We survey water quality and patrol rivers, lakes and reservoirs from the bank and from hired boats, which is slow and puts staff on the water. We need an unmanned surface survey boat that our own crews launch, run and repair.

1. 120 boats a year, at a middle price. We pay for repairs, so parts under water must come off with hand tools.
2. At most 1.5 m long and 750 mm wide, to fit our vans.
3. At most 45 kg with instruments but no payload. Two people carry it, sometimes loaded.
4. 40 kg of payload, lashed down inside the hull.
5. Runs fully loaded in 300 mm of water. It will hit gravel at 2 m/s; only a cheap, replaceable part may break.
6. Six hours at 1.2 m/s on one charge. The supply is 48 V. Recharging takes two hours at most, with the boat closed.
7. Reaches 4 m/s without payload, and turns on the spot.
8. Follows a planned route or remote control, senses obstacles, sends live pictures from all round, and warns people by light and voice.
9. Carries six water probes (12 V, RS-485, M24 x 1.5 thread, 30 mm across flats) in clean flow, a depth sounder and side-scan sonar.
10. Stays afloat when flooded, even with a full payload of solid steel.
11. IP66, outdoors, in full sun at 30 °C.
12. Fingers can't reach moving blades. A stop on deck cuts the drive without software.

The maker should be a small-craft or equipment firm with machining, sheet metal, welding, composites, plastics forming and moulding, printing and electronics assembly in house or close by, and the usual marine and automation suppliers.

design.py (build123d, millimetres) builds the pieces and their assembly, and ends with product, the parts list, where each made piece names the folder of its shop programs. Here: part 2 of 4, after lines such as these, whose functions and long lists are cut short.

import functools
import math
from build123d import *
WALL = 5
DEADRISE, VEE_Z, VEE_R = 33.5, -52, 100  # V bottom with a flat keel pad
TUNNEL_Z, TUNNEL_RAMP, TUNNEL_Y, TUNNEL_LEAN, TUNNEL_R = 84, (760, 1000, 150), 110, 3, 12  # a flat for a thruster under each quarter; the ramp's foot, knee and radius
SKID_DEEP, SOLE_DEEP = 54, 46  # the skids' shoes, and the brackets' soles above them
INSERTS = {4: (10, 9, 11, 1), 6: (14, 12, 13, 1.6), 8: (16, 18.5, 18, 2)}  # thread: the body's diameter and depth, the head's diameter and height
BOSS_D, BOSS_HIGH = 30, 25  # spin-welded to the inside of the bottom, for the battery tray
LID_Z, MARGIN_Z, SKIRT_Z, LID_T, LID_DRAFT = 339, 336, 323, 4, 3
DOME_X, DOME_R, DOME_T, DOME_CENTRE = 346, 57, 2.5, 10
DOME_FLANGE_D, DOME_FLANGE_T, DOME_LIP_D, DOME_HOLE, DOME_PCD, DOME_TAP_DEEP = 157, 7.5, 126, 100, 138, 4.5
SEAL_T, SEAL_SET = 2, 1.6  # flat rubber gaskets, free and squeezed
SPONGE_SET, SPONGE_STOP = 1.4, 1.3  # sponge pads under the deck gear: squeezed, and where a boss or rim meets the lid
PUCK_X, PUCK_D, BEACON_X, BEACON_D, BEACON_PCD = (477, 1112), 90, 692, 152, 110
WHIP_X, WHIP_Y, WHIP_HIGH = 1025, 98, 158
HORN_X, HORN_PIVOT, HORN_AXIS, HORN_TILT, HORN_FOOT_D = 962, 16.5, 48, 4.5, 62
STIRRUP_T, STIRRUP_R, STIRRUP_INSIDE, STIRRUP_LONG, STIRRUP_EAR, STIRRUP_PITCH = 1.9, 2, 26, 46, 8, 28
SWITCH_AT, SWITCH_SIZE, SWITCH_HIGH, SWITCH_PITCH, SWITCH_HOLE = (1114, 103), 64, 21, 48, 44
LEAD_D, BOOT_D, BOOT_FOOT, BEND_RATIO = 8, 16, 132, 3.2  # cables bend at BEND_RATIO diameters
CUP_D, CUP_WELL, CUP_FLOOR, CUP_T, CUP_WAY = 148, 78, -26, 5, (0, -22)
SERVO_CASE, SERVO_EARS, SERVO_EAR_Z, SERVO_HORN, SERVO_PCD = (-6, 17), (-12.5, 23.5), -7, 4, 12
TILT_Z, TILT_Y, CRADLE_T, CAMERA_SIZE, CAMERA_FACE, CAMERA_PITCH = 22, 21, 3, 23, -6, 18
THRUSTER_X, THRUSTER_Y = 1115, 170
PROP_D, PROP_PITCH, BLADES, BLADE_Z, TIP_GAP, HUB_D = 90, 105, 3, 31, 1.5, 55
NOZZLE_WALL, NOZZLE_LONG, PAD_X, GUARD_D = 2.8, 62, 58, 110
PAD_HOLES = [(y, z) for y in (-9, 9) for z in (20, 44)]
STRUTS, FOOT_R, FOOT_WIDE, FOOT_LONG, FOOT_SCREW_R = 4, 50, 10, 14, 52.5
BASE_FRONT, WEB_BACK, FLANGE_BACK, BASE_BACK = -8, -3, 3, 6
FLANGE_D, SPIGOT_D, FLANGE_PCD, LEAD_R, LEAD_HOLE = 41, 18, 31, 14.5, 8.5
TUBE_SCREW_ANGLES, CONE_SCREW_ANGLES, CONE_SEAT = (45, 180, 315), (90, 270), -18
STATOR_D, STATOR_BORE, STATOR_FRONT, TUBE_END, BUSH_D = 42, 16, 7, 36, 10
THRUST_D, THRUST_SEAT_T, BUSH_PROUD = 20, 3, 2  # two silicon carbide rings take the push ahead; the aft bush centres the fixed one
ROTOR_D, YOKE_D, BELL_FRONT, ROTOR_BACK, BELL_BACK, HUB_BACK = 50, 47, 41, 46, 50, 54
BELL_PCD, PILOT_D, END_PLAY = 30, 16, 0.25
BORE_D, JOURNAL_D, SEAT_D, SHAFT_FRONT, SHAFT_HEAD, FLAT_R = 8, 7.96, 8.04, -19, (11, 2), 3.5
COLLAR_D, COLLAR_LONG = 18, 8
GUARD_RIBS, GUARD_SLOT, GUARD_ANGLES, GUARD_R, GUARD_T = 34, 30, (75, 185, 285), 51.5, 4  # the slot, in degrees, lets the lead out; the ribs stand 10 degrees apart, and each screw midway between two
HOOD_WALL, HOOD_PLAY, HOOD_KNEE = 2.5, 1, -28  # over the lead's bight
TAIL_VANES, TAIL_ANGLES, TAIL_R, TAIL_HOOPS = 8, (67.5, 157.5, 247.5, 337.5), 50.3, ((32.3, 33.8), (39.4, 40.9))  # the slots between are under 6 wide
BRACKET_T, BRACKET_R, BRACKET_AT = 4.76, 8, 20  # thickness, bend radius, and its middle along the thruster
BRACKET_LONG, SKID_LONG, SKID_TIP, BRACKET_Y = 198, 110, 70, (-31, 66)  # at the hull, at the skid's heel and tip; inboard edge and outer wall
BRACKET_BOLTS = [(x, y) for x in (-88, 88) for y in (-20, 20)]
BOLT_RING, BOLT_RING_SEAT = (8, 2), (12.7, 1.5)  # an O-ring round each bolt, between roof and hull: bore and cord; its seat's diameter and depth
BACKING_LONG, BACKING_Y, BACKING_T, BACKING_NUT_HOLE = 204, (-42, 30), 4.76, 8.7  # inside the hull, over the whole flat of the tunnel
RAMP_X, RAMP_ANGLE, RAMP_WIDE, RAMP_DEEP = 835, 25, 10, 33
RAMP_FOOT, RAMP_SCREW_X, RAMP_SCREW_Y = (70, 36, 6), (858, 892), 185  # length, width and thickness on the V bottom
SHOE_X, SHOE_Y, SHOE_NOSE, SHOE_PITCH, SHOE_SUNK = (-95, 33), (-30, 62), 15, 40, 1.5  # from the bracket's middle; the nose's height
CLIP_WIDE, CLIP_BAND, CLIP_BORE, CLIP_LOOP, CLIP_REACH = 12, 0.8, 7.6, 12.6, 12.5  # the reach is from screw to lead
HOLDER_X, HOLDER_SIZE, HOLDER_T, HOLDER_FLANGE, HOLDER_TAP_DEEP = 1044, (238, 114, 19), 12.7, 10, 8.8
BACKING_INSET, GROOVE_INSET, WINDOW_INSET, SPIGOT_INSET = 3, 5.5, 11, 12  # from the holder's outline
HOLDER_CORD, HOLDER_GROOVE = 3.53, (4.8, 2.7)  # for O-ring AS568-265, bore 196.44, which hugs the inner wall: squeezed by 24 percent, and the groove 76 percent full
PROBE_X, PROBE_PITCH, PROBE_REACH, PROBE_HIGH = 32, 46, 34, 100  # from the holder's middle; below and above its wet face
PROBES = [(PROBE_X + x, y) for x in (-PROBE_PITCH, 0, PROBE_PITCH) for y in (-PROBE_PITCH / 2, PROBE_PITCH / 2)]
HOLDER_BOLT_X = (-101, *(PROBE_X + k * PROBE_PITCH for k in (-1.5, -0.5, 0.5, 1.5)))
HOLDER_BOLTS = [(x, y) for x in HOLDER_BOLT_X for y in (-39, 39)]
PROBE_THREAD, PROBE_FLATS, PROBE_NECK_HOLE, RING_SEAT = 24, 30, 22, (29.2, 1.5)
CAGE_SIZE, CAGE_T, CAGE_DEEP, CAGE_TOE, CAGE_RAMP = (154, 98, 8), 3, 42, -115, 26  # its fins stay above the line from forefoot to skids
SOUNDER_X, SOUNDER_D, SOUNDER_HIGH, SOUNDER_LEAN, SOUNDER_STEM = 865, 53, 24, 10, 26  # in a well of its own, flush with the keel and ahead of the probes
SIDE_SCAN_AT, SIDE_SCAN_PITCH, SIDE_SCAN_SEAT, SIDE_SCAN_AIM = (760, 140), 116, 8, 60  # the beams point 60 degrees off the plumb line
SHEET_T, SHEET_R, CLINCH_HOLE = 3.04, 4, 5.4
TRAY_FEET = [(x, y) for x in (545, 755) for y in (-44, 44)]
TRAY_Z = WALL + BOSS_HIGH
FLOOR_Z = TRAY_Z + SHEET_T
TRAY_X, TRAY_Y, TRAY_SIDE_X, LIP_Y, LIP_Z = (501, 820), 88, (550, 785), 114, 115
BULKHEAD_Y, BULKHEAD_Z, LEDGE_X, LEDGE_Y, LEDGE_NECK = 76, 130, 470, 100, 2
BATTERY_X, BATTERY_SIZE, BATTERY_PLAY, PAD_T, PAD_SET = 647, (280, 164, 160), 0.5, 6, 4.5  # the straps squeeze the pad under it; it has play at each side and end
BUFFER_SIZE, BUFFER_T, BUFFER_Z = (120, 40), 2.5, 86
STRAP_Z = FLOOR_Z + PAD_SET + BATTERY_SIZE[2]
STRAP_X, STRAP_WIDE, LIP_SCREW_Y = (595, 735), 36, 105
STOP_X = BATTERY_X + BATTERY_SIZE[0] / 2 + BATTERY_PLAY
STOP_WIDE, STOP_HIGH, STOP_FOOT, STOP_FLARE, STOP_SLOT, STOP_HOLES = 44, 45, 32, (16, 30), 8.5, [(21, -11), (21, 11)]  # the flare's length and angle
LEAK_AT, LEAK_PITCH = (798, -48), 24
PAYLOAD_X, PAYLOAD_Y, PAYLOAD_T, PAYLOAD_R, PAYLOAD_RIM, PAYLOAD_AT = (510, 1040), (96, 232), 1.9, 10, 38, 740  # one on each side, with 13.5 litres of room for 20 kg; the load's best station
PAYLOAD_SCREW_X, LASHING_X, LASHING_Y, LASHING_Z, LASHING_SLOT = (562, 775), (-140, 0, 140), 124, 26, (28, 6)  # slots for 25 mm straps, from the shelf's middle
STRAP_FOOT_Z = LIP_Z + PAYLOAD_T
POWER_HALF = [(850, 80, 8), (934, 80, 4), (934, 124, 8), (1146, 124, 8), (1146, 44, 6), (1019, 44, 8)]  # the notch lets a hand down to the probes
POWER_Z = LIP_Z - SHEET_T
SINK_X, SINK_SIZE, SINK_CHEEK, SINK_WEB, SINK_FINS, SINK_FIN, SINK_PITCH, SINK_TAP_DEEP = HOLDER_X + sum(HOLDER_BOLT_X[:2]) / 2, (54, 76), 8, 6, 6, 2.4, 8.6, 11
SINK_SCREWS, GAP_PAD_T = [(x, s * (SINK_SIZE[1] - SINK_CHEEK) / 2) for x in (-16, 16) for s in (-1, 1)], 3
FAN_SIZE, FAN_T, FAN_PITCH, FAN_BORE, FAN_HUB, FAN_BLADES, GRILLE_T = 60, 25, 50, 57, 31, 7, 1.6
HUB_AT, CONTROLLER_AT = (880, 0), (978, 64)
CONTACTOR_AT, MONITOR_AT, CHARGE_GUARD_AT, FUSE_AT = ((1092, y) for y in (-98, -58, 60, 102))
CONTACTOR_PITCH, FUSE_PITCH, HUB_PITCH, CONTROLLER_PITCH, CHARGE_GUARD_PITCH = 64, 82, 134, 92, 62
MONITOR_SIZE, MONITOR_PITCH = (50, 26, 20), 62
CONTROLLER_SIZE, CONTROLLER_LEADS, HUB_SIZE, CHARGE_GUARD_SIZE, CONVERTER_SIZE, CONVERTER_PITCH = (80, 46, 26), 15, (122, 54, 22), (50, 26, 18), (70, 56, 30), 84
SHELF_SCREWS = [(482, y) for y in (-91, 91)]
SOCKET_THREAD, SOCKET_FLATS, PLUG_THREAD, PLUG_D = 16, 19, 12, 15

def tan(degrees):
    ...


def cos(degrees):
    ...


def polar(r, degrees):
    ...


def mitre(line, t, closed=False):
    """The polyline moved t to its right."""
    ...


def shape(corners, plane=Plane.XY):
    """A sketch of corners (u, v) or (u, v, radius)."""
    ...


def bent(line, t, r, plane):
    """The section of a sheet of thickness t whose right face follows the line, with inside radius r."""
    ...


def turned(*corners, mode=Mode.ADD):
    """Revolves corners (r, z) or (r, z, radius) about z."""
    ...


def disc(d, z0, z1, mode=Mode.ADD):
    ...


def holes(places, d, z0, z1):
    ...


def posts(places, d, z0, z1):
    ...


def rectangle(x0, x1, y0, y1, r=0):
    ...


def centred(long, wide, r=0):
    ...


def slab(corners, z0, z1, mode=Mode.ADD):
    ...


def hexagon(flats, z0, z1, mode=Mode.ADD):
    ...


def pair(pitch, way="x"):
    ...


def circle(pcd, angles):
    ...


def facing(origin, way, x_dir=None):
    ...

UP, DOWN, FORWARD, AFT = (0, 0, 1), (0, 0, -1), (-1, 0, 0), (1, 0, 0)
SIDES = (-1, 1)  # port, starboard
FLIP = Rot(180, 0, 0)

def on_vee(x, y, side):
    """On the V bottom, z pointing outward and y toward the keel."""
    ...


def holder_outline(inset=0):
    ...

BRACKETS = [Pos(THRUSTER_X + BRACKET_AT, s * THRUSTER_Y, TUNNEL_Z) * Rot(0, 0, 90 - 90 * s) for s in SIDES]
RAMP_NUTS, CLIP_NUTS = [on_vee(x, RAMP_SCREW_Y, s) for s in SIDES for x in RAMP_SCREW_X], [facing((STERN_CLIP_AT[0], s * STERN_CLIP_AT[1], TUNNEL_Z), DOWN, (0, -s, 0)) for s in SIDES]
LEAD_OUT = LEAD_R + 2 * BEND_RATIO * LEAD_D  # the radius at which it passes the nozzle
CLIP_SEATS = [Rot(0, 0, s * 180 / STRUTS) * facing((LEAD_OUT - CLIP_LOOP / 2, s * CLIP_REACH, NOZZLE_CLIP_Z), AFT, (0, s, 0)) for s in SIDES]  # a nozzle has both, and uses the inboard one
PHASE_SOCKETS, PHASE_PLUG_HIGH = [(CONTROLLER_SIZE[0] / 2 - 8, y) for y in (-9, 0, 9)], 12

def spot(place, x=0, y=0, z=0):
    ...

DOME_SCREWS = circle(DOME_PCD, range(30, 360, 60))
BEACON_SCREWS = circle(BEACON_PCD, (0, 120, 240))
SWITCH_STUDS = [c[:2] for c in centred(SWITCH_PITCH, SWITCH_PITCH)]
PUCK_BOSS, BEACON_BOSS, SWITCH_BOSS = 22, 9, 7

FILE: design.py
def make_puck():
    with BuildPart() as puck:
        turned((0, -16), (8, -16), (8, -SPONGE_STOP), (PUCK_BOSS / 2, -SPONGE_STOP), (PUCK_BOSS / 2, 0), (PUCK_D / 2, 0), (PUCK_D / 2, 3, 1.5), (31, 4), (31.5, 12), (33, 12), (32.5, 23.5, 4), (0, 24.5))
    return puck.part


def make_whip_base():
    with BuildPart() as base:
        turned((0, -14), (6, -14), (6, 0), (22, 0), (22, 6, 2.5), (11, 9), (0, 9))
    return base.part


def make_whip():
    with BuildPart() as whip:
        turned((0, 9), (11, 9), (11, 14), (4.5, 30, 8), (4.5, 88), (5.8, 96), (5.5, WHIP_HIGH, 3), (0, WHIP_HIGH))
    return whip.part


def make_stern_camera():
    """Fixed; its lens looks along x."""
    barrel = facing((0, 0, 23), AFT)
    with BuildPart() as camera:
        turned((0, -14), (6, -14), (6, 0), (22, 0), (22, 6, 2), (18, 6), (18, 38, 4), (0, 38))
        posts([barrel], 20, 0, 22)
        holes([barrel], 14, 20, 22)
    return camera.part


BEACON_BEAD = [(69, 10), (69, 13), (70.5, 13), (70.5, 16), (69, 16), (69, 21)]  # holds the lens
BEACON_BUTTON = [(0, 14), (17, 14), (17, 17), (15, 17), (15, 21)]  # holds the reflector


def make_beacon_base():
    with BuildPart() as base:
        turned((0, 0), (BEACON_D / 2, 0), (BEACON_D / 2, 10, 2), *BEACON_BEAD, *BEACON_BUTTON[::-1])
        posts(BEACON_SCREWS, BEACON_BOSS, -SPONGE_STOP, 0)
        holes(BEACON_SCREWS, 4, -SPONGE_STOP, 9)
    return base.part


def make_beacon_lens():
    with BuildPart() as lens:
        turned(*BEACON_BEAD[::-1], (73.5, 10), (73, 24, 2), (67, 26, 2), (64.5, 71, 10), (0, 74), (0, 71), (61.5, 68.2, 7), (64, 23.5))
        with Locations((0, 0, 17)), PolarLocations(73.5, 4, 45), GridLocations(0, 8, 1, 2):
            Box(3, 2, 14)  # pairs of ribs mark its catches
    return lens.part


def make_beacon_reflector():
    with BuildPart() as reflector:
        slab([polar(60, 22.5 + 45 * k) for k in range(8)], 21, 63)
        disc(116, 63, 66)
        turned(*BEACON_BUTTON, (0, 21))
        with Locations((0, 0, 42)), PolarLocations(62, 8):
            Sphere(18, mode=Mode.SUBTRACT)  # one bowl for each group of LEDs
        with Locations((0, 0, 42)), PolarLocations(45, 8):
            Box(6, 7, 7)
    return reflector.part


HORN_BARREL = Pos(0, 0, HORN_AXIS) * Rot(0, -90, 0)  # z toward the mouth


def make_horn():
    with BuildPart() as barrel:
        turned((0, -27), (31, -27, 6), (38, -9), (38, -6), (39.5, -6), (44, 52, 60), (48, 67), (45.5, 68), (41, 52, 60), (33, 0), (20, 0), (17, 55, 8), (0, 60))
    with BuildPart() as horn:
        add(HORN_BARREL * barrel.part)
        extrude(shape([(-9, -9, 8), (9, -9, 8), (14, 14), (-14, 14)], Plane.XZ), STIRRUP_INSIDE / 2, both=True)
        Cylinder(2.75, 40, rotation=(90, 0, 0), mode=Mode.SUBTRACT)
    return horn.part


def make_horn_band():
    with BuildPart() as band:
        turned((38, -9), (40, -9), (40, -6), (38, -6))
    with BuildPart() as part:
        add(HORN_BARREL * band.part)
        slab(centred(40, STIRRUP_INSIDE + 0.2), -10, 20, Mode.SUBTRACT)
    return part.part


STIRRUP_SIDE = [(-STIRRUP_LONG / 2, 0), (STIRRUP_LONG / 2, 0), (STIRRUP_LONG / 2, 13), (STIRRUP_EAR, HORN_PIVOT + STIRRUP_EAR, 8),
                (-STIRRUP_EAR, HORN_PIVOT + STIRRUP_EAR, 8), (-STIRRUP_LONG / 2, 13)]


def make_horn_stirrup():
    y, top = STIRRUP_INSIDE / 2 + STIRRUP_T, HORN_PIVOT + STIRRUP_EAR
    with BuildPart() as stirrup:
        extrude(bent([(-y, top), (-y, 0), (y, 0), (y, top)], STIRRUP_T, STIRRUP_R, Plane.YZ), STIRRUP_LONG / 2, both=True)
        extrude(shape(STIRRUP_SIDE, Plane.XZ), y, both=True, mode=Mode.INTERSECT)
        holes(pair(STIRRUP_PITCH), 4.5, 0, STIRRUP_T)
        holes([Location((0, 0, HORN_PIVOT), (90, 0, 0))], 5.5, -y, y)
    return stirrup.part


SWITCH_COVER, CONTACTOR_COVER, FUSE_COVER = (40, 40, 19, 22), (46, 46, 22, 52), (66, 40, 3, 20)  # length, width, corner radius and foot


def make_switch_body():
    with BuildPart() as body:
        slab(centred(SWITCH_SIZE, SWITCH_SIZE, 8), 0, SWITCH_HIGH - 4)
        fillet(body.edges().group_by(Axis.Z)[-1], 3)
        disc(50, 0, SWITCH_HIGH)
        disc(SWITCH_HOLE - 2, -22, 0)
        add(FLIP * cover_neck(*SWITCH_COVER))
        posts(pair(24), 8, -38, -22)  # M8 terminals
        posts(SWITCH_STUDS, 4, -13, 0)
        posts(SWITCH_STUDS, SWITCH_BOSS, -SPONGE_STOP, 0)
        disc(14.1, 5, SWITCH_HIGH, Mode.SUBTRACT)
        disc(20.1, 5, 9.1, Mode.SUBTRACT)
    return body.part


def cover_neck(long, wide, r, z0):
    """The neck round a unit's studs, with the bead that its cover clips over."""
    with BuildPart() as neck:
        slab(centred(long - 3, wide - 3, r - 1.5), z0, z0 + 6)
        slab(centred(long - 2, wide - 2, r - 1), z0 + 3, z0 + 5)
    return neck.part


def terminal_cover(long, wide, r, z0, z1, studs, notch):
    """Clips over two rows of studs and puts a wall between them; each lead leaves by a notch, which it fills."""
    neck = cover_neck(long, wide, r, z0)
    with BuildPart() as cover:
        slab(centred(long, wide, r), z0, z1)
        slab(centred(long - 3, wide - 3, r - 1.5), z0, z1 - 1.5, Mode.SUBTRACT)
        slab(centred(long - 2, 2), z0, z1)
        add(neck, mode=Mode.SUBTRACT)
        for x, y in studs:
            slab(rectangle(x - notch / 2, x + notch / 2, *sorted((y - math.copysign(notch / 2, y), 4 * y))), z1 - 4, z1, Mode.SUBTRACT)
    return cover.part


def make_switch_cover():
    return terminal_cover(*SWITCH_COVER, 46, pair(24, "y"), 8)


def make_switch_knob():
    with BuildPart() as knob:
        turned((0, 5), (10, 5), (10, 9), (7, 9), (7, SWITCH_HIGH + 0.5), (22.5, SWITCH_HIGH + 0.5), (22.5, SWITCH_HIGH + 8, 2), (0, SWITCH_HIGH + 9))
        slab([(-12, -18, 4), (12, -18, 4), (9, 20, 4), (-9, 20, 4)], SWITCH_HIGH + 6, SWITCH_HIGH + 27)
        fillet(knob.edges().group_by(Axis.Z)[-1], 2.5)
    return knob.part


# ---------------------------------------------------------------- dome camera
def make_dome():
    r, seat = DOME_R - DOME_T, SPONGE_SET + DOME_T
    with BuildPart() as dome:
        with BuildSketch(Plane.XZ):
            with BuildLine():
                Polyline((r, DOME_CENTRE), (r, SPONGE_SET), (DOME_LIP_D / 2, SPONGE_SET), (DOME_LIP_D / 2, seat - 0.5), (DOME_LIP_D / 2 - 0.5, seat), (DOME_R, seat), (DOME_R, DOME_CENTRE))
                for radius in (r, DOME_R):
                    CenterArc((0, DOME_CENTRE), radius, 0, 90)
                Line((0, DOME_CENTRE + r), (0, DOME_CENTRE + DOME_R))
            make_face()
        revolve(axis=Axis.Z)
    return dome.part


DOME_RIM_R = DOME_FLANGE_D / 2 - 2  # the rim stands on the lid round the gasket
DOME_FLANGE_SECTION = [(DOME_FLANGE_D / 2, -SPONGE_STOP), (DOME_FLANGE_D / 2, 3), (DOME_FLANGE_D / 2 - 6, DOME_FLANGE_T), (DOME_R + 0.5, DOME_FLANGE_T), (DOME_R + 0.5, DOME_T),
                       (DOME_LIP_D / 2 + 0.2, DOME_T), (DOME_LIP_D / 2 + 0.2, 0), (DOME_RIM_R, 0), (DOME_RIM_R, -SPONGE_STOP)]


def make_dome_flange():
    with BuildPart() as flange:
        turned(*DOME_FLANGE_SECTION)
        holes(DOME_SCREWS, 3, 0, DOME_TAP_DEEP)  # M3
        holes(DOME_SCREWS, 2.5, 0, DOME_TAP_DEEP + 0.8)
    return flange.part


DOME_GASKET_D = (DOME_HOLE + 4, 2 * DOME_RIM_R - 1)


def make_dome_gasket():
    with BuildPart() as gasket:
        disc(DOME_GASKET_D[1], 0, SEAL_T)
        disc(DOME_GASKET_D[0], 0, SEAL_T, Mode.SUBTRACT)
        holes(DOME_SCREWS, 3.4, 0, SEAL_T)
    return gasket.part


SERVO_WINDOW = rectangle(SERVO_CASE[0] - 0.3, SERVO_CASE[1] + 0.3, -6.3, 6.3)
SERVO_SCREWS = [(x, 0) for x in SERVO_EARS]
PAN_SERVO = Pos(0, 0, CUP_FLOOR - SERVO_EAR_Z)
YOKE_Z = CUP_FLOOR - SERVO_EAR_Z + SERVO_HORN
TILT_SERVO = facing((0, TILT_Y, TILT_Z), (0, -1, 0), DOWN)
CAMERA_FRONT = facing((CAMERA_FACE, 0, TILT_Z), FORWARD, UP)
CAMERA_SCREWS = [(s * CAMERA_PITCH / 2, s * CAMERA_PITCH / 2) for s in SIDES]


def make_servo_case():
    with BuildPart() as case:
        slab(rectangle(*SERVO_CASE, -6, 6, 1), -22, 0)
        slab(rectangle(SERVO_EARS[0] - 2.5, SERVO_EARS[1] + 2.5, -6, 6, 2), SERVO_EAR_Z, SERVO_EAR_Z + 1.5)
        holes(SERVO_SCREWS, 2.4, -10, 0)
        disc(5.1, -6, 0, Mode.SUBTRACT)
    return case.part


def make_servo_output():
    with BuildPart() as output:
        turned((0, -6), (2.5, -6), (2.5, 0.5), (9, 0.5), (9, SERVO_HORN), (0, SERVO_HORN))
        holes(pair(SERVO_PCD), 2, 0, SERVO_HORN)
    return output.part


def make_camera_cup():
    r, top, floor = CUP_WELL / 2, -LID_T, CUP_FLOOR - 5
    with BuildPart() as cup:
        turned((0, CUP_FLOOR), (r, CUP_FLOOR, 2), (r + 6, top, 2), (CUP_D / 2, top), (CUP_D / 2, top - CUP_T), (r + 8, top - CUP_T, 2), (r + 2, floor, 3), (0, floor))
        slab(SERVO_WINDOW, floor, CUP_FLOOR, Mode.SUBTRACT)
        holes(SERVO_SCREWS, 1.7, floor, CUP_FLOOR)
        holes([CUP_WAY], 14, floor, CUP_FLOOR)
        holes(DOME_SCREWS, 3.4, top - CUP_T, top)
    return cup.part


def make_pan_yoke():
    arm = TILT_Y - SERVO_EAR_Z
    with BuildPart() as window:
        slab(SERVO_WINDOW, SERVO_EAR_Z - 6, SERVO_EAR_Z)
        posts(SERVO_SCREWS, 1.7, SERVO_EAR_Z - 6, SERVO_EAR_Z)
    with BuildPart() as yoke:
        slab([(-12, -12, 11), (12, -12, 11), (10, arm + 5), (-10, arm + 5)], YOKE_Z, YOKE_Z + CRADLE_T)
        extrude(shape([(-10, YOKE_Z), (10, YOKE_Z), (10, TILT_Z + 17, 6), (-10, TILT_Z + 17, 6)], Plane.XZ.offset(-arm)), 5, dir=(0, 1, 0))
        extrude(shape([(arm, YOKE_Z + CRADLE_T), (arm, YOKE_Z + 9), (arm - 6, YOKE_Z + CRADLE_T)], Plane.YZ), 9, both=True)
        add(TILT_SERVO * window.part, mode=Mode.SUBTRACT)
        holes(pair(SERVO_PCD), 2.4, YOKE_Z, YOKE_Z + CRADLE_T)
    return yoke.part


def make_tilt_cradle():
    cheek, half = TILT_Y - SERVO_HORN, CAMERA_SIZE / 2 + 2
    with BuildPart() as cradle:
        slab([(CAMERA_FACE - CRADLE_T, -half), (CAMERA_FACE, -half), (CAMERA_FACE, cheek - CRADLE_T), (9, cheek - CRADLE_T), (9, cheek), (CAMERA_FACE - CRADLE_T, cheek, 2)], TILT_Z - half, TILT_Z + half)
        holes([TILT_SERVO * Pos(p) for p in pair(SERVO_PCD)], 2.4, SERVO_HORN, SERVO_HORN + CRADLE_T)
        holes([CAMERA_FRONT], 14.6, 0, CRADLE_T)
        holes([CAMERA_FRONT * Pos(p) for p in CAMERA_SCREWS], 2.4, 0, CRADLE_T)
    return cradle.part


def make_camera():
    with BuildPart() as camera:
        slab(centred(CAMERA_SIZE, CAMERA_SIZE, 2), -14, 0)
        turned((0, 0), (7, 0), (7, 22), (5.5, 22), (5, 20), (0, 21))
        holes(CAMERA_SCREWS, 2, -5, 0)
    return camera.part


# ---------------------------------------------------------------- thruster; under water
DUCT_R = PROP_D / 2 + TIP_GAP
STRUT_ANGLES = [45 + 360 * k / STRUTS for k in range(STRUTS)]
FOOT_SCREWS = [Rot(0, 0, a) * facing((FOOT_SCREW_R, 0, FOOT_LONG / 2), AFT) for a in STRUT_ANGLES]
TUBE_SCREWS, CONE_SCREWS = circle(FLANGE_PCD, TUBE_SCREW_ANGLES), circle(FLANGE_PCD, CONE_SCREW_ANGLES)
BELL_SCREWS, BELL_VENTS = circle(BELL_PCD, (0, 120, 240)), circle(BELL_PCD, (60, 180, 300))
GUARD_SCREWS, TAIL_SCREWS = circle(2 * GUARD_R, GUARD_ANGLES), circle(2 * TAIL_R, TAIL_ANGLES)
PAD_INSERTS = [facing((PAD_X, y, z), AFT) for y, z in PAD_HOLES]
THRUST_FACE = TUBE_END + THRUST_SEAT_T  # where the thrust rings run on each other
COLLAR_BACK = BASE_FRONT - 1 - END_PLAY
COLLAR_MIDDLE = COLLAR_BACK - COLLAR_LONG / 2
FLAT_Z = (COLLAR_MIDDLE - 3.2, COLLAR_MIDDLE + 3.2)


def pilot_hole(d, mouth, end):
    """A bore whose chamfered mouth clears a turned shoulder."""
    turned((0, mouth), (d / 2 + 0.6, mouth), (d / 2, mouth + math.copysign(0.6, end - mouth)), (d / 2, end), (0, end), mode=Mode.SUBTRACT)


def make_nozzle():
    out, lip = DUCT_R + NOZZLE_WALL, DUCT_R + 6
    with BuildPart() as nozzle:
        turned((DUCT_R + 1.5, 0), (lip, 0, 1), (lip, 3, 2), (out, 9, 10), (out, NOZZLE_LONG), (DUCT_R, NOZZLE_LONG), (DUCT_R, 9, 30))
        for x, y in pair(PAD_HOLES[-1][0] * 2, "y"):  # two rails carry the inserts
            extrude(shape(rectangle(y - 4.5, y + 4.5, 14, 50, 4), Plane.YZ.offset(DUCT_R - 1)), PAD_X - DUCT_R + 1, dir=AFT)
        add([Rot(0, 0, a) * extrude(shape(rectangle(DUCT_R - 1, FOOT_SCREW_R + 1, -7.5, 7.5, 2)), FOOT_LONG + 2.5, mode=Mode.PRIVATE) for a in STRUT_ANGLES])
        posts(CLIP_SEATS, CLIP_WIDE, -16, 0)
        disc(2 * DUCT_R, 0, NOZZLE_LONG, Mode.SUBTRACT)
        posts(GUARD_SCREWS, 6.5, 0, 13)
        posts(TAIL_SCREWS, 6.5, NOZZLE_LONG - 13, NOZZLE_LONG)
        for a in STRUT_ANGLES:  # seats of the struts' feet
            with Locations(Rot(0, 0, a) * Pos(FOOT_R + 0.15, 0, 0)):
                Box(10, FOOT_WIDE + 0.4, FOOT_LONG, align=(Align.MAX, Align.CENTER, Align.MIN), mode=Mode.SUBTRACT)
        holes(FOOT_SCREWS, 3.3, -4, 0)
        holes(FOOT_SCREWS, 6.2, 0, 5)
        holes(PAD_INSERTS, 5, -9, 0)
        holes(CLIP_SEATS, 5, -10, 0)
        holes(GUARD_SCREWS, 2.3, 0, 11)
        holes(TAIL_SCREWS, 2.3, NOZZLE_LONG - 11, NOZZLE_LONG)
    return nozzle.part

def make_stator_base():
    hub = HUB_D / 2
    with BuildPart() as strut:
        extrude(shape([(hub - 2, BASE_FRONT), (DUCT_R - 2, 1), (DUCT_R, 1), (DUCT_R, FOOT_LONG - 1), (DUCT_R - 2, FOOT_LONG - 1), (hub + 2, BASE_BACK), (hub - 2, BASE_BACK)], Plane.XZ), 2, both=True)
        slab(rectangle(DUCT_R - 1, FOOT_R, -FOOT_WIDE / 2, FOOT_WIDE / 2), 0, FOOT_LONG)
        screw = facing((FOOT_R, 0, FOOT_LONG / 2), AFT)
        posts([screw], 6.5, -12, -1)
        holes([screw], 2.3, -11, 0)
    with BuildPart() as base:
        disc(HUB_D, BASE_FRONT, BASE_BACK)
        add([Rot(0, 0, a - STRUT_ANGLES[0]) * strut.part for a in STRUT_ANGLES])
        disc(FLANGE_D + 0.6, WEB_BACK, BASE_BACK, Mode.SUBTRACT)
        pilot_hole(SPIGOT_D + 0.2, WEB_BACK, BASE_FRONT)
        holes(TUBE_SCREWS + CONE_SCREWS, 3.4, BASE_FRONT, WEB_BACK)
        holes([(LEAD_R, 0)], LEAD_HOLE, BASE_FRONT, WEB_BACK)
    return base.part


TUBE_SECTION = [(SPIGOT_D / 2 - 0.5, BASE_FRONT), (SPIGOT_D / 2, BASE_FRONT + 0.5), (SPIGOT_D / 2, WEB_BACK), (FLANGE_D / 2, WEB_BACK), (FLANGE_D / 2, FLANGE_BACK),
                (SPIGOT_D / 2 + 0.5, FLANGE_BACK), (SPIGOT_D / 2 + 0.5, STATOR_FRONT), (STATOR_BORE / 2 - 0.02, STATOR_FRONT), (STATOR_BORE / 2 - 0.02, TUBE_END - 0.5), (STATOR_BORE / 2 - 0.5, TUBE_END)]


def make_support_tube():
    r = BUSH_D / 2
    with BuildPart() as tube:
        turned(*TUBE_SECTION, (r + 0.4, TUBE_END), (r, TUBE_END - 0.4), (r, BASE_FRONT + 0.4), (r + 0.4, BASE_FRONT))
        holes(TUBE_SCREWS + CONE_SCREWS, 3, WEB_BACK, FLANGE_BACK)  # M3
        holes([(LEAD_R, 0)], LEAD_HOLE, WEB_BACK, FLANGE_BACK)
    return tube.part


def make_bush():
    with BuildPart() as bush:
        turned((4, 1), (7.5, 1), (7.5, 0), (BUSH_D / 2, 0), (BUSH_D / 2, -8.2), (4.6, -9), (4, -9))
    return bush.part


def make_aft_bush():
    with BuildPart() as bush:
        turned((4, BUSH_PROUD), (BUSH_D / 2, BUSH_PROUD), (BUSH_D / 2, -7.2), (4.6, -8), (4, -8))
    return bush.part


def make_thrust_seat():
    """The fixed ring; its grooves feed water to the face and carry silt out."""
    with BuildPart() as seat:
        turned(*rectangle(BUSH_D / 2 + 0.05, THRUST_D / 2, 0, THRUST_SEAT_T))
        with Locations((0, 0, THRUST_SEAT_T)), PolarLocations(THRUST_D / 2.5, 3):
            Box(THRUST_D / 2, 1.5, 1.6, mode=Mode.SUBTRACT)
    return seat.part


def make_thrust_ring():
    with BuildPart() as thrust_ring:
        turned(*rectangle(BORE_D / 2 + 0.05, THRUST_D / 2, 0, BELL_FRONT - THRUST_FACE))
    return thrust_ring.part


def make_stator():
    """Twelve teeth, a stack of 26, and potted end windings."""
    z = STATOR_FRONT
    with BuildPart() as stator:
        turned((STATOR_BORE / 2, z + 0.5), (STATOR_BORE / 2 + 0.5, z), (19, z, 2), (19, z + 3), (STATOR_D / 2, z + 3), (STATOR_D / 2, z + 29), (19, z + 29), (19, z + 32, 2), (11, z + 32), (11, z + 29), (STATOR_BORE / 2, z + 29))
        with Locations((0, 0, z + 16)), PolarLocations(STATOR_D / 2, 12):
            Box(2, 2, 26, mode=Mode.SUBTRACT)
    return stator.part


def make_rotor_ring():
    """A steel yoke with fourteen magnets."""
    z, gap = STATOR_FRONT, STATOR_D / 2 + 0.5
    with BuildPart() as rotor:
        turned((YOKE_D / 2, z + 1), (ROTOR_D / 2, z + 1), (ROTOR_D / 2, ROTOR_BACK), (YOKE_D / 2 + 0.5, ROTOR_BACK), (YOKE_D / 2, ROTOR_BACK - 0.5), (YOKE_D / 2, z + 29), (gap, z + 29), (gap, z + 3), (YOKE_D / 2, z + 3))
        with Locations((0, 0, z + 16)), PolarLocations(gap, 14):
            Box(3.6, 2, 26, mode=Mode.SUBTRACT)
    return rotor.part


BELL_SECTION = [(YOKE_D / 2 - 0.5, BELL_FRONT), (YOKE_D / 2 - 0.02, BELL_FRONT + 0.5), (YOKE_D / 2 - 0.02, ROTOR_BACK), (ROTOR_D / 2, ROTOR_BACK),
                (ROTOR_D / 2, BELL_BACK), (PILOT_D / 2, BELL_BACK), (PILOT_D / 2, HUB_BACK - 0.5), (PILOT_D / 2 - 0.5, HUB_BACK)]


def make_rotor_bell():
    r = BORE_D / 2
    with BuildPart() as bell:
        turned(*BELL_SECTION, (r + 0.5, HUB_BACK), (r, HUB_BACK - 0.5), (r, BELL_FRONT))
        holes(BELL_SCREWS, 4, BELL_FRONT, BELL_BACK)  # M4
        holes(BELL_VENTS, 6, BELL_FRONT, BELL_BACK)  # cooling water
    return bell.part


SHAFT_SECTION = [(JOURNAL_D / 2 - 0.5, SHAFT_FRONT), (JOURNAL_D / 2, SHAFT_FRONT + 0.5), (JOURNAL_D / 2, BELL_FRONT - 0.5), (SEAT_D / 2, BELL_FRONT), (SEAT_D / 2, HUB_BACK),
                 (SHAFT_HEAD[0] / 2, HUB_BACK), (SHAFT_HEAD[0] / 2, HUB_BACK + SHAFT_HEAD[1])]


def make_shaft():
    with BuildPart() as shaft:
        turned((0, SHAFT_FRONT), *SHAFT_SECTION, (0, SHAFT_SECTION[-1][1]))
        slab(rectangle(FLAT_R, 6, -5, 5), *FLAT_Z, Mode.SUBTRACT)  # flat for the set screw
    return shaft.part


def make_collar():
    r, out, z = BORE_D / 2, COLLAR_D / 2, COLLAR_LONG / 2
    with BuildPart() as collar:
        turned((r, -z), (out, -z), (out, z - 0.4), (out - 0.4, z), (r + 0.4, z), (r, z - 0.4))
        holes([facing((0, 0, 0), AFT)], 4, 0, out)  # M4
    return collar.part


def propeller(hand):
    """Three blades of constant pitch; hand is 1 for a right-hand screw."""
    sections = []
    for r, chord, thick in ((19, 26, 5), (28, 32, 4), (37, 38, 3), (46, 36, 2)):  # radius, chord and thickness
        along = Vector(0, 2 * math.pi * r, hand * PROP_PITCH)
        with BuildSketch(Plane((r, 0, BLADE_Z), x_dir=along, z_dir=AFT)) as section:
            Ellipse(chord / 2, thick / 2)
        sections.append(section.sketch)
    with BuildPart() as blade:
        loft(sections)
        disc(PROP_D, 0, NOZZLE_LONG, Mode.INTERSECT)
    with BuildPart() as screw:
        disc(HUB_D, BASE_BACK + 1, HUB_BACK)
        add([Rot(0, 0, 360 * k / BLADES + 60) * blade.part for k in range(BLADES)])
        turned((0, BASE_BACK), (ROTOR_D / 2 + 1.5, BASE_BACK), (ROTOR_D / 2 + 0.25, BASE_BACK + 2), (ROTOR_D / 2 + 0.25, BELL_BACK), (0, BELL_BACK), mode=Mode.SUBTRACT)
        pilot_hole(PILOT_D + 0.2, BELL_BACK, HUB_BACK)
        holes(BELL_SCREWS, 4.5, BELL_BACK, HUB_BACK)
        holes(BELL_VENTS, 6, BELL_BACK, HUB_BACK)
    return screw.part


def make_port_propeller():
    return propeller(-1)


def make_starboard_propeller():
    return propeller(1)


def ogive(r, z0, z1, mode=Mode.ADD):
    """A cone with a full, rounded side, from radius r at z0 to its tip at z1."""
    with BuildSketch(Plane.XZ) as section:
        with BuildLine():
            Spline((r, z0), (0.74 * r, z0 + 0.58 * (z1 - z0)), (0.12 * r, z1), tangents=((0, z1 - z0), (-r, 0.3 * (z1 - z0))))
            Polyline((0.12 * r, z1), (0, z1), (0, z0), (r, z0))
        make_face()
    revolve(section.sketch, Axis.Z, mode=mode)


def make_nose_cone():
    with BuildPart() as cone:
        ogive(HUB_D / 2, BASE_FRONT, BASE_FRONT - 44)
        ogive(HUB_D / 2 - 3, BASE_FRONT, BASE_FRONT - 41, Mode.SUBTRACT)
        for a in CONE_SCREW_ANGLES:
            with Locations(Rot(0, 0, a) * Pos(FLANGE_PCD / 2 + 3.5, 0, CONE_SEAT)):
                Box(14, 8, BASE_FRONT - CONE_SEAT, align=(Align.CENTER, Align.CENTER, Align.MIN))
        holes(CONE_SCREWS, 3.4, CONE_SEAT, BASE_FRONT)
        holes(CONE_SCREWS, 6.5, -60, CONE_SEAT)
        slab(rectangle(9, 30, -5.5, 5.5, 5), -60, CONE_SEAT + 2, Mode.SUBTRACT)  # the motor lead leaves here
    return cone.part


def make_tail_cone():
    front, rim = HUB_BACK + 1.5, NOZZLE_LONG + GUARD_T
    with BuildPart() as vane:
        extrude(shape([(HUB_D / 2 - 4, NOZZLE_LONG - 2), (DUCT_R - 2, NOZZLE_LONG), (DUCT_R + 2, NOZZLE_LONG), (DUCT_R + 2, rim), (HUB_D / 2 - 7, rim + 8)], Plane.XZ), 1.25, both=True)
    with BuildPart() as cone:
        ogive(HUB_D / 2, front, front + 38)
        for hoop in TAIL_HOOPS:  # they keep fingers from the blades
            turned(*rectangle(*hoop, NOZZLE_LONG, rim + 2))
        turned(*rectangle(DUCT_R, DUCT_R + NOZZLE_WALL, NOZZLE_LONG, rim))
        posts(TAIL_SCREWS, 7, NOZZLE_LONG, rim)
        add([Rot(0, 0, 360 * k / TAIL_VANES) * vane.part for k in range(TAIL_VANES)])
        ogive(HUB_D / 2 - 3, front, front + 35, Mode.SUBTRACT)
        disc(4, front, front + 40, Mode.SUBTRACT)
        holes(TAIL_SCREWS, 3.3, NOZZLE_LONG, rim)
    return cone.part


def make_weed_guard():
    """Turned like the stator base. Along x a swept hood, open aft, slides over the bight of the motor's lead, so that nothing can hook it."""
    out, tip, half = GUARD_D / 2, BASE_FRONT - 54, LEAD_D / 2 + HOOD_PLAY
    back = [(14, tip), (LEAD_OUT + half + HOOD_WALL, HOOD_KNEE), (LEAD_OUT + half + HOOD_WALL, 0)]
    with BuildPart() as hood:
        extrude(shape([back[0], (*back[1], 20), back[2], (out - 6, 0), (out - 6, -16), (12, tip + 4)], Plane.XZ), half + HOOD_WALL, both=True)
        fillet([e for e in hood.edges() if abs(e.center().Y) > half and (e.center().X > LEAD_OUT or e.geom_type == GeomType.LINE and e.center().X > 40 and e.center().Z < HOOD_KNEE)], 2)
        toe, knee, heel = mitre(back, -HOOD_WALL)
        extrude(shape([toe, (*knee, 20 - HOOD_WALL), heel, (0, 0), (0, toe[1])], Plane.XZ), half, both=True, mode=Mode.SUBTRACT)
    with BuildPart() as rib:
        extrude(shape([(out - 1, -1), (out - 1, -18, 30), (13, tip), (11, tip + 4), (out - 5, -16, 26), (out - 5, -1)], Plane.XZ), 1.25, both=True)
    with BuildPart() as guard:
        turned((DUCT_R + 1.5, 0), (out, 0), (out, -GUARD_T), (DUCT_R + 1.5, -GUARD_T))
        turned((3.5, tip - 1), (14, tip - 1, 2), (14, tip + 5), (3.5, tip + 5))  # its hole is too small for a finger
        add(hood.part)
        add([Rot(0, 0, GUARD_SLOT / 2 + k * (360 - GUARD_SLOT) / (GUARD_RIBS - 1)) * rib.part for k in range(GUARD_RIBS)])
        holes(circle(2 * GUARD_R, [a + s * STRUT_ANGLES[0] for a in GUARD_ANGLES for s in SIDES]), 3.3, -GUARD_T, 0)  # three for each side of the boat
    return guard.part


BRACKET_HIGH = TUNNEL_Z + SOLE_DEEP
BRACKET_HOLES = sorted({(s * (z - BRACKET_AT), y) for y, z in PAD_HOLES for s in SIDES})  # turned about, it fits the other side of the boat
BRACKET_BEND = BRACKET_R + BRACKET_T
BRACKET_WALL = [(BRACKET_LONG / 2, 0), (BRACKET_LONG / 2, -2 * BRACKET_BEND), (SKID_LONG / 2, 2 * BRACKET_BEND - BRACKET_HIGH), (SKID_LONG / 2, -BRACKET_HIGH)]  # half of it: x, z
BRACKET_SOLE = [(SKID_LONG / 2, BRACKET_Y[1] - 2 * BRACKET_BEND), (SKID_TIP / 2, BRACKET_Y[0], 12)]  # and x, y
BACKING_OUTLINE = rectangle(-BACKING_LONG / 2, BACKING_LONG / 2, *BACKING_Y, 8)
SHOE_SCREWS = pair(SHOE_PITCH)


def both_ends(half):
    return half + [(-u, *more) for u, *more in half[::-1]]


def make_thruster_bracket():
    """Bent round the duct: its roof and outer wall keep air from the intake, and its sole springs above the skid's shoe. y points outboard."""
    inboard, out = BRACKET_Y
    with BuildPart() as bracket:
        extrude(bent([(inboard, -BRACKET_HIGH), (out, -BRACKET_HIGH), (out, 0), (inboard, 0)], BRACKET_T, BRACKET_R, Plane.YZ), BRACKET_LONG / 2, both=True)
        extrude(shape(both_ends(BRACKET_WALL), Plane.XZ), out, both=True, mode=Mode.INTERSECT)
        with BuildSketch(Plane.XY.offset(-BRACKET_HIGH)):
            add(shape(rectangle(-SKID_LONG, SKID_LONG, inboard - 1, BRACKET_SOLE[0][1])))
            add(shape(both_ends(BRACKET_SOLE)), mode=Mode.SUBTRACT)
        extrude(amount=BRACKET_T, mode=Mode.SUBTRACT)
        holes(BRACKET_BOLTS, 6.6, -BRACKET_T, 0)
        holes(BRACKET_BOLTS, BOLT_RING_SEAT[0], -BOLT_RING_SEAT[1], 0)
        holes(SHOE_SCREWS, 4, -BRACKET_HIGH, BRACKET_T - BRACKET_HIGH)  # M4
        with Locations(*BRACKET_HOLES):
            CounterSinkHole(2.25, 4.5, BRACKET_T, 90)
    return bracket.part


def make_thruster_backing():
    """The bolts pinch the hull between it and the bracket's roof, and it carries a blow out to the tunnel's stiff edges."""
    with BuildPart() as plate:
        slab(BACKING_OUTLINE, 0, BACKING_T)
        holes(BRACKET_BOLTS, BACKING_NUT_HOLE, 0, BACKING_T)
    return plate.part


def make_starboard_skid():
    """Built where it sits under the boat."""
    middle, (long, wide, thick), top = THRUSTER_X + BRACKET_AT, RAMP_FOOT, VEE_Z + (THRUSTER_Y + RAMP_WIDE / 2) * tan(DEADRISE)
    knee, sole_x, nose_z = (RAMP_X + (top + SKID_DEEP) / tan(RAMP_ANGLE), -SKID_DEEP, 60), middle - SKID_LONG / 2 - 2, SHOE_NOSE - SKID_DEEP
    shoe = [knee, (middle + SHOE_X[1], -SKID_DEEP, 5), (middle + SHOE_X[1], -SOLE_DEEP), (sole_x, -SOLE_DEEP), (sole_x, nose_z)]
    waist = sole_x - 20
    foot = on_vee(RAMP_X + long / 2, THRUSTER_Y, 1)
    with BuildPart() as pad:
        extrude(shape([(-long / 2, 0), (long / 2, 0), (long / 2, thick, 3), (thick / tan(RAMP_ANGLE) - long / 2, thick, 10), (-long / 2, 1)], Plane.XZ.offset(-RAMP_WIDE)), wide, dir=(0, -1, 0))
    with BuildPart() as runner:
        extrude(shape([(RAMP_X, top), *shoe, (waist, top + RAMP_DEEP - (waist - RAMP_X) * tan(RAMP_ANGLE), 20), (RAMP_X + RAMP_DEEP / tan(RAMP_ANGLE), top)],
                      Plane.XZ.offset(-THRUSTER_Y)), RAMP_WIDE / 2, both=True)
        fillet([e for e in runner.edges() if e.length > 100], 3)
        split(bisect_by=Plane(foot))
    with BuildPart() as sole:
        extrude(shape([(knee[0] - SHOE_NOSE / tan(RAMP_ANGLE), nose_z), *shoe], Plane.XZ), 300, dir=(0, 1, 0))
        (x0, x1), (y0, y1) = (middle + x for x in SHOE_X), (THRUSTER_Y + y for y in SHOE_Y)
        slab([(x0, THRUSTER_Y), (sole_x - 12, y0, 10), (x1, y0, 8), (x1, y1, 8), (sole_x - 4, y1, 6)], -SKID_DEEP, 0, Mode.INTERSECT)  # its swept nose hides the sole's edge
    with BuildPart() as skid:
        add([runner.part, sole.part, foot * pad.part])
        holes(RAMP_NUTS[2:], 4.5, 0, thick)
        holes(RAMP_NUTS[2:], INSERTS[4][2] + 2, 0, INSERTS[4][3])
        screws = [BRACKETS[1] * Pos(*p, SHOE_SUNK - SKID_DEEP - TUNNEL_Z) * FLIP for p in SHOE_SCREWS]
        holes(screws, 9, 0, SHOE_SUNK)
        with Locations(*screws):
            CounterSinkHole(2.25, 4.5, SKID_DEEP - SOLE_DEEP, 90)
    return skid.part


def make_port_skid():
    with BuildPart() as skid:
        add(mirror(make_starboard_skid(), Plane.XZ, mode=Mode.PRIVATE))
    return skid.part


CLIP_AXIS = facing((-CLIP_REACH, 0, CLIP_LOOP / 2), (0, 1, 0))


def make_lead_clip():
    # its screw is the z axis, and the lead runs along y; drawn shut
    with BuildPart() as clip:
        slab([(-CLIP_REACH, -CLIP_WIDE / 2), (6, -CLIP_WIDE / 2, 5), (6, CLIP_WIDE / 2, 5), (-CLIP_REACH, CLIP_WIDE / 2)], 0, 2 * CLIP_BAND)
        posts([CLIP_AXIS], CLIP_LOOP, -CLIP_WIDE / 2, CLIP_WIDE / 2)
        holes([CLIP_AXIS], CLIP_LOOP - 2 * CLIP_BAND, -CLIP_WIDE, CLIP_WIDE)
        disc(4.3, 0, 2 * CLIP_BAND, Mode.SUBTRACT)
    return clip.part


def make_clip_liner():
    r, end = CLIP_LOOP / 2 - CLIP_BAND, CLIP_WIDE / 2
    with BuildPart() as liner:
        turned(*[(u, z) for z, u in both_ends([(end + 1.2, CLIP_BORE / 2), (end + 1.2, r + CLIP_BAND), (end, r + CLIP_BAND), (end, r)])])
    return liner.part


def unit(size, pitch, hole=4.5, ear=3, r=3):
    """A bought module with a screw ear at each end."""
    long, wide, high = size
    with BuildPart() as part:
        slab(centred(long, wide, r), 0, high)
        slab(centred(pitch + hole + 5, hole + 8, 3), 0, ear)
        holes(pair(pitch), hole, 0, ear)
    return part.part


def make_motor_controller():
    long, wide, high = CONTROLLER_SIZE
    with BuildPart() as controller:
        add(unit(CONTROLLER_SIZE, CONTROLLER_PITCH))
        with Locations((-8, 0, high)), GridLocations(0, 6, 1, 7):
            Box(long - 16, 3, 10, mode=Mode.SUBTRACT)
        holes(PHASE_SOCKETS, 4, high - 10, high)
    return controller.part


def make_phase_plug():
    """Slim enough to follow its fellows through the bores of thruster, boot and gland."""
    with BuildPart() as plug:
        turned((0, -9), (1.5, -9), (2, -8), (2, 0), (2.4, 0), (2.4, PHASE_PLUG_HIGH), (0, PHASE_PLUG_HIGH))
    return plug.part


# ---------------------------------------------------------------- probes and sonar; under water
HUB_PORTS, HUB_PLUG_HIGH = [(x, y) for y in (14, -14) for x in (-45, -15, 15, 45)], 36
CAGE_SCREWS = [(x, y) for x in (HOLDER_BOLT_X[1], HOLDER_BOLT_X[-1]) for y in (-12, 12)]
BACKING_Z = HOLDER_FLANGE + WALL
SINK_FEET = [(SINK_X - HOLDER_X + x, y) for x, y in SINK_SCREWS]


def make_probe_holder():
    """Its wet face is z = 0. Every screw hole is blind and lies inside the O-ring."""
    wide, deep = HOLDER_GROOVE
    with BuildPart() as holder:
        slab(holder_outline(), 0, HOLDER_FLANGE)
        slab(holder_outline(GROOVE_INSET - wide / 2), HOLDER_FLANGE - deep, HOLDER_FLANGE, Mode.SUBTRACT)
        slab(holder_outline(GROOVE_INSET + wide / 2), 0, HOLDER_FLANGE)
        slab(holder_outline(SPIGOT_INSET), 0, HOLDER_T)
        holes(PROBES, PROBE_THREAD, 0, HOLDER_T)  # M24 x 1.5
        holes(PROBES, RING_SEAT[0], 0, RING_SEAT[1])
        for d, reach in ((4, HOLDER_TAP_DEEP), (3.3, HOLDER_TAP_DEEP + 1.1)):  # M4
            holes(HOLDER_BOLTS, d, HOLDER_T - reach, HOLDER_T)
            holes(CAGE_SCREWS, d, 0, reach)
    return holder.part


def make_holder_ring():
    """As it lies in its groove."""
    path = shape(holder_outline(GROOVE_INSET)).wire()
    with BuildPart() as seal:
        with BuildSketch(Plane(path @ 0, z_dir=path % 0)):
            Circle(HOLDER_CORD / 2)
        sweep(path=path)
    return seal.part


def make_holder_backing():
    """It backs the hull over the O-ring, and carries the heat sink."""
    with BuildPart() as plate:
        slab(holder_outline(BACKING_INSET), 0, BACKING_T)
        holes(HOLDER_BOLTS, 4.5, 0, BACKING_T)
        holes(PROBES, PROBE_NECK_HOLE, 0, BACKING_T)
        with Locations(*[Pos(p) * FLIP for p in SINK_FEET]):
            CounterSinkHole(2.25, 4.5, BACKING_T, 90)
    return plate.part


def make_gap_pad():
    """Fills the gap between holder and backing plate, which the wall's thickness sets."""
    with BuildPart() as pad:
        slab(centred(*SINK_SIZE), 0, GAP_PAD_T)
    return pad.part


def make_probe_cage():
    """Three ramped fins beside the rows of probes: the stream runs straight through, and stones and weed slide under."""
    long, wide, r = CAGE_SIZE
    end, knee = PROBE_X + long / 2 - r, CAGE_TOE + CAGE_DEEP / tan(CAGE_RAMP)
    with BuildPart() as fin:
        extrude(shape([(CAGE_TOE, 0), (CAGE_TOE, -1), (knee, -CAGE_DEEP, 40), (end, -CAGE_DEEP, 12), (end, 0)], Plane.XZ), GUARD_T / 2, both=True)
    with BuildPart() as cage:
        slab(rectangle(PROBE_X - long / 2, PROBE_X + long / 2, -wide / 2, wide / 2, r), -CAGE_T, 0)
        chamfer(cage.edges().group_by(Axis.Z)[0], 2)
        add([Pos(0, y, 0) * fin.part for y in (GUARD_T - wide / 2, 0, wide / 2 - GUARD_T)])
        holes(PROBES, PROBE_FLATS / cos(30) + 2, -CAGE_T, 0)
        holes(CAGE_SCREWS, 4.5, -CAGE_T, 0)
    return cage.part


def make_probe():
    """Its shoulder is z = 0; an M12 plug ends the neck."""
    with BuildPart() as probe:
        turned((0, -PROBE_REACH), (10, -PROBE_REACH, 2), (10, 10 - PROBE_REACH), (13, 12 - PROBE_REACH), (13, -3), (16, -3), (16, 0), (PROBE_THREAD / 2, 0),
               (PROBE_THREAD / 2, HOLDER_T - 1), (9.5, HOLDER_T - 1), (9.5, PROBE_HIGH - 16, 2), (7, PROBE_HIGH - 16), (7, PROBE_HIGH), (0, PROBE_HIGH))
        hexagon(PROBE_FLATS, -15, -3)  # for a socket wrench
    return probe.part


def make_o_ring(bore, cord):
    with BuildPart() as seal:
        Torus((bore + cord) / 2, cord / 2)
    return seal.part


def make_sensor_hub():
    with BuildPart() as hub:
        add(unit(HUB_SIZE, HUB_PITCH))
        posts(HUB_PORTS, PLUG_D, HUB_SIZE[2], HUB_SIZE[2] + HUB_PLUG_HIGH)  # the plugs that are screwed into it
    return hub.part


def make_echo_sounder():
    with BuildPart() as sounder:
        turned((0, -SOUNDER_STEM), (8, -SOUNDER_STEM), (8, 0), (SOUNDER_D / 2, 0, 3), (SOUNDER_D / 2 + SOUNDER_HIGH * tan(SOUNDER_LEAN), SOUNDER_HIGH, 1), (0, SOUNDER_HIGH))
    return sounder.part


def make_side_scan():
    """A wedge, which turns the beam further out than the bottom's slope does. Two screws hold it in line; its stem only seals the lead."""
    screws, high = pair(SIDE_SCAN_PITCH), SIDE_SCAN_SEAT + 30 * tan(SIDE_SCAN_AIM - DEADRISE)
    with BuildPart() as bar:
        slab([(-70, 0, 6), (-50, -15, 30), (50, -15, 30), (70, 0, 6), (50, 15, 30), (-50, 15, 30)], 0, high)
        extrude(shape([(-15, 0), (15, 0), (15, high, 2), (-15, SIDE_SCAN_SEAT, 2)], Plane.YZ), 70, both=True, mode=Mode.INTERSECT)
        holes(screws, 4.5, 0, high)
        holes(screws, 8.5, SIDE_SCAN_SEAT, high)
        holes(screws, INSERTS[4][2] + 0.5, 0, INSERTS[4][3])
        disc(16, -18, 0)
    return bar.part


# ---------------------------------------------------------------- battery bay and electrics; inside the hull
STRAP_SCREWS, PAYLOAD_SCREWS = ([(x, s * LIP_SCREW_Y) for s in SIDES for x in along] for along in (STRAP_X, PAYLOAD_SCREW_X))
FLOOR_NUTS = [(STOP_X + x, y) for x, y in STOP_HOLES]
LEAK_SCREWS = [(LEAK_AT[0], LEAK_AT[1] + y) for x, y in pair(LEAK_PITCH, "y")]
LEDGE_BACK = TRAY_X[0] - SHEET_R - LEDGE_NECK  # the ledge widens ahead of its bend


def make_weld_boss():
    """Spun onto the inside of the bottom until it melts in; its brass insert is blind."""
    with BuildPart() as boss:
        turned((0, 0), (BOSS_D / 2, 0), (BOSS_D / 2, 6), (11, 10), (11, BOSS_HIGH), (3, BOSS_HIGH), (3, BOSS_HIGH - 15), (0, BOSS_HIGH - 15))
    return boss.part


def make_battery_tray():
    y, (x0, x1), lip, ledge = TRAY_Y, TRAY_SIDE_X, LIP_Z - SHEET_T, BULKHEAD_Z - SHEET_T
    with BuildPart() as tray:
        extrude(bent([(-LIP_Y, lip), (-y, lip), (-y, TRAY_Z), (y, TRAY_Z), (y, lip), (LIP_Y, lip)], SHEET_T, SHEET_R, Plane.YZ.offset(x0)), x1 - x0, dir=AFT)
        extrude(bent([(LEDGE_X, ledge), (TRAY_X[0], ledge), (TRAY_X[0], TRAY_Z), (TRAY_X[1], TRAY_Z)], SHEET_T, SHEET_R, Plane.XZ), BULKHEAD_Y, both=True)
        slab(rectangle(LEDGE_X, LEDGE_BACK, -LEDGE_Y, LEDGE_Y), ledge, BULKHEAD_Z)
        holes(TRAY_FEET, 8, TRAY_Z, FLOOR_Z)
        holes(LEAK_SCREWS, 4.5, TRAY_Z, FLOOR_Z)
        holes(FLOOR_NUTS, CLINCH_HOLE, TRAY_Z, FLOOR_Z)
        holes(STRAP_SCREWS + PAYLOAD_SCREWS, CLINCH_HOLE, lip, LIP_Z)
        holes(SHELF_SCREWS, CLINCH_HOLE, ledge, BULKHEAD_Z)
    return tray.part


PAYLOAD_MIDDLE, PAYLOAD_LONG = sum(PAYLOAD_X) / 2, PAYLOAD_X[1] - PAYLOAD_X[0]
PAYLOAD_HOLES = sorted({(s * (x - PAYLOAD_MIDDLE), LIP_SCREW_Y) for s in SIDES for x in STRAP_X + PAYLOAD_SCREW_X})  # turned about, it fits the other side
PAYLOAD_AFT_SCREWS = [(2 * PAYLOAD_MIDDLE - PAYLOAD_SCREW_X[0], s * LIP_SCREW_Y) for s in SIDES]  # into the power shelf


def make_payload_shelf():
    """Lies on the tray's lip, the power shelf and the foam. A strap goes up through its floor, over the load and through its rim."""
    inboard, out = PAYLOAD_Y
    with BuildPart() as shelf:
        extrude(bent([(inboard, 0), (out, 0), (out, PAYLOAD_RIM)], PAYLOAD_T, PAYLOAD_R, Plane.YZ), PAYLOAD_LONG / 2, both=True)
        holes(PAYLOAD_HOLES, 5.5, 0, PAYLOAD_T)
        for plane, at in ((Plane.XY, LASHING_Y), (Plane.XZ.offset(-out), LASHING_Z)):
            with BuildSketch(plane), Locations(*[(x, at) for x in LASHING_X]):
                SlotOverall(*LASHING_SLOT)
            extrude(amount=PAYLOAD_T, mode=Mode.SUBTRACT)
    return shelf.part


PAD_OUTLINE = centred(BATTERY_SIZE[0] - 8, BATTERY_SIZE[1] - 4, 4)
BUFFER_OUTLINE = centred(*BUFFER_SIZE, 4)
PAD_CUTOUTS = [(x - BATTERY_X, y) for x, y in TRAY_FEET]


def make_battery_pad():
    with BuildPart() as pad:
        slab(PAD_OUTLINE, 0, PAD_T)
        holes(PAD_CUTOUTS, 15, 0, PAD_T)
    return pad.part


def make_battery_buffer():
    with BuildPart() as buffer:
        slab(BUFFER_OUTLINE, 0, BUFFER_T)
    return buffer.part


FUSE_STUDS = [(x, y) for y in (-11, 11) for x in (-24, -8, 8, 24)]  # 60 A in and out, 5 A in and out, and the negative bus
CONTACTOR_STUDS = pair(22, "y")  # in, out
BATTERY_POLES = [(BATTERY_SIZE[0] / 2 - 16, y) for y in (-40, 0, 40)]  # shrouded, keyed plugs: plus, minus and charge


def make_battery():
    long, wide, high = BATTERY_SIZE
    with BuildPart() as battery:
        slab(centred(long, wide, 8), 0, high)
        fillet(battery.edges().filter_by(Plane.XY), 3)
        posts(BATTERY_POLES, 16, high, high + 10)
        extrude(shape([(-50, high), (-50, high + 24, 8), (50, high + 24, 8), (50, high), (43, high), (43, high + 17), (-43, high + 17), (-43, high)], Plane.YZ.offset(25)), 20, dir=AFT)  # handle
    return battery.part


def make_battery_strap():
    y, foot = TRAY_Y - SHEET_T, STRAP_FOOT_Z
    with BuildPart() as strap:
        extrude(bent([(-LIP_Y, foot), (-y, foot), (-y, STRAP_Z), (y, STRAP_Z), (y, foot), (LIP_Y, foot)], SHEET_T, SHEET_R, Plane.YZ), STRAP_WIDE / 2, both=True)
        holes(pair(2 * LIP_SCREW_Y, "y"), 5.5, foot, foot + SHEET_T)
    return strap.part


def make_battery_stop():
    """Its flared top leads the battery in, and its slots let it be set to the pack."""
    up, back = polar(*STOP_FLARE)
    with BuildPart() as stop:
        extrude(bent([(back, STOP_HIGH + up), (0, STOP_HIGH), (0, 0), (STOP_FOOT, 0)], SHEET_T, SHEET_R, Plane.XZ), STOP_WIDE / 2, both=True)
        with BuildSketch(), Locations(*STOP_HOLES):
            SlotOverall(STOP_SLOT, 4.5)
        extrude(amount=SHEET_T, mode=Mode.SUBTRACT)
    return stop.part


ACROSS = Rot(0, 0, 90)
# the units on the power shelf: place, and the pitch of their two screws
POWER_UNITS = {"Contactor-1": (Pos(CONTACTOR_AT), CONTACTOR_PITCH), "Fuse block-1": (Pos(FUSE_AT), FUSE_PITCH), "Sensor hub-1": (Pos(HUB_AT) * ACROSS, HUB_PITCH),
               "Charge guard-1": (Pos(CHARGE_GUARD_AT), CHARGE_GUARD_PITCH), "Battery monitor-1": (Pos(MONITOR_AT), MONITOR_PITCH),
               **{f"Motor controller-{k}": (Pos(CONTROLLER_AT[0], s * CONTROLLER_AT[1]), CONTROLLER_PITCH) for k, s in enumerate(SIDES, 1)}}

UNIT_NUTS = [tuple(spot(place, *p))[:2] for place, pitch in POWER_UNITS.values() for p in pair(pitch)]
POWER_NUTS = UNIT_NUTS + PAYLOAD_AFT_SCREWS
POWER_OUTLINE = POWER_HALF + [(x, -y, r) for x, y, r in POWER_HALF[::-1]]
POWER_HOLES = [(SINK_X, 0, FAN_BORE), *[(SINK_X + x, y, 4.5) for x, y in SINK_SCREWS]]
FAN_SCREWS = [c[:2] for c in centred(FAN_PITCH, FAN_PITCH)]
SINK_HIGH = POWER_Z - BACKING_Z - BACKING_T


def make_power_shelf():
    """The motor controllers lie on heat paste, hard by the heat sink's cheeks."""
    with BuildPart() as shelf:
        slab(POWER_OUTLINE, 0, SHEET_T)
        for x, y, d in POWER_HOLES:
            holes([(x, y)], d, 0, SHEET_T)
        holes(POWER_NUTS, CLINCH_HOLE, 0, SHEET_T)
        holes([(SINK_X + x, y) for x, y in FAN_SCREWS], 4, 0, SHEET_T)  # M4
    return shelf.part


def sink_section():
    """Two cheeks, a web between them, and fins fore and aft."""
    (long, wide), root = SINK_SIZE, SINK_WEB / 2
    tip, inner, side = long / 2, wide / 2 - SINK_CHEEK, []
    for k in range(SINK_FINS):
        y = (k - (SINK_FINS - 1) / 2) * SINK_PITCH
        side += [(root, y - SINK_FIN / 2, 1.5), (tip, y - SINK_FIN / 2, 0.5), (tip, y + SINK_FIN / 2, 0.5), (root, y + SINK_FIN / 2, 1.5)]
    side = [(tip, -wide / 2, 0.5), (tip, -inner, 0.5), (root, -inner, 1.5), *side, (root, inner, 1.5), (tip, inner, 0.5), (tip, wide / 2, 0.5)]
    return side + [(-x, -y, r) for x, y, r in side]


def make_heat_sink():
    """Cut from a stock extrusion; both ends are faced, and bedded on heat paste."""
    with BuildPart() as sink:
        slab(sink_section(), 0, SINK_HIGH)
        for d, reach in ((4, SINK_TAP_DEEP), (3.3, SINK_TAP_DEEP + 2)):  # M4
            holes(SINK_SCREWS, d, 0, reach)
            holes(SINK_SCREWS, d, SINK_HIGH - reach, SINK_HIGH)
    return sink.part
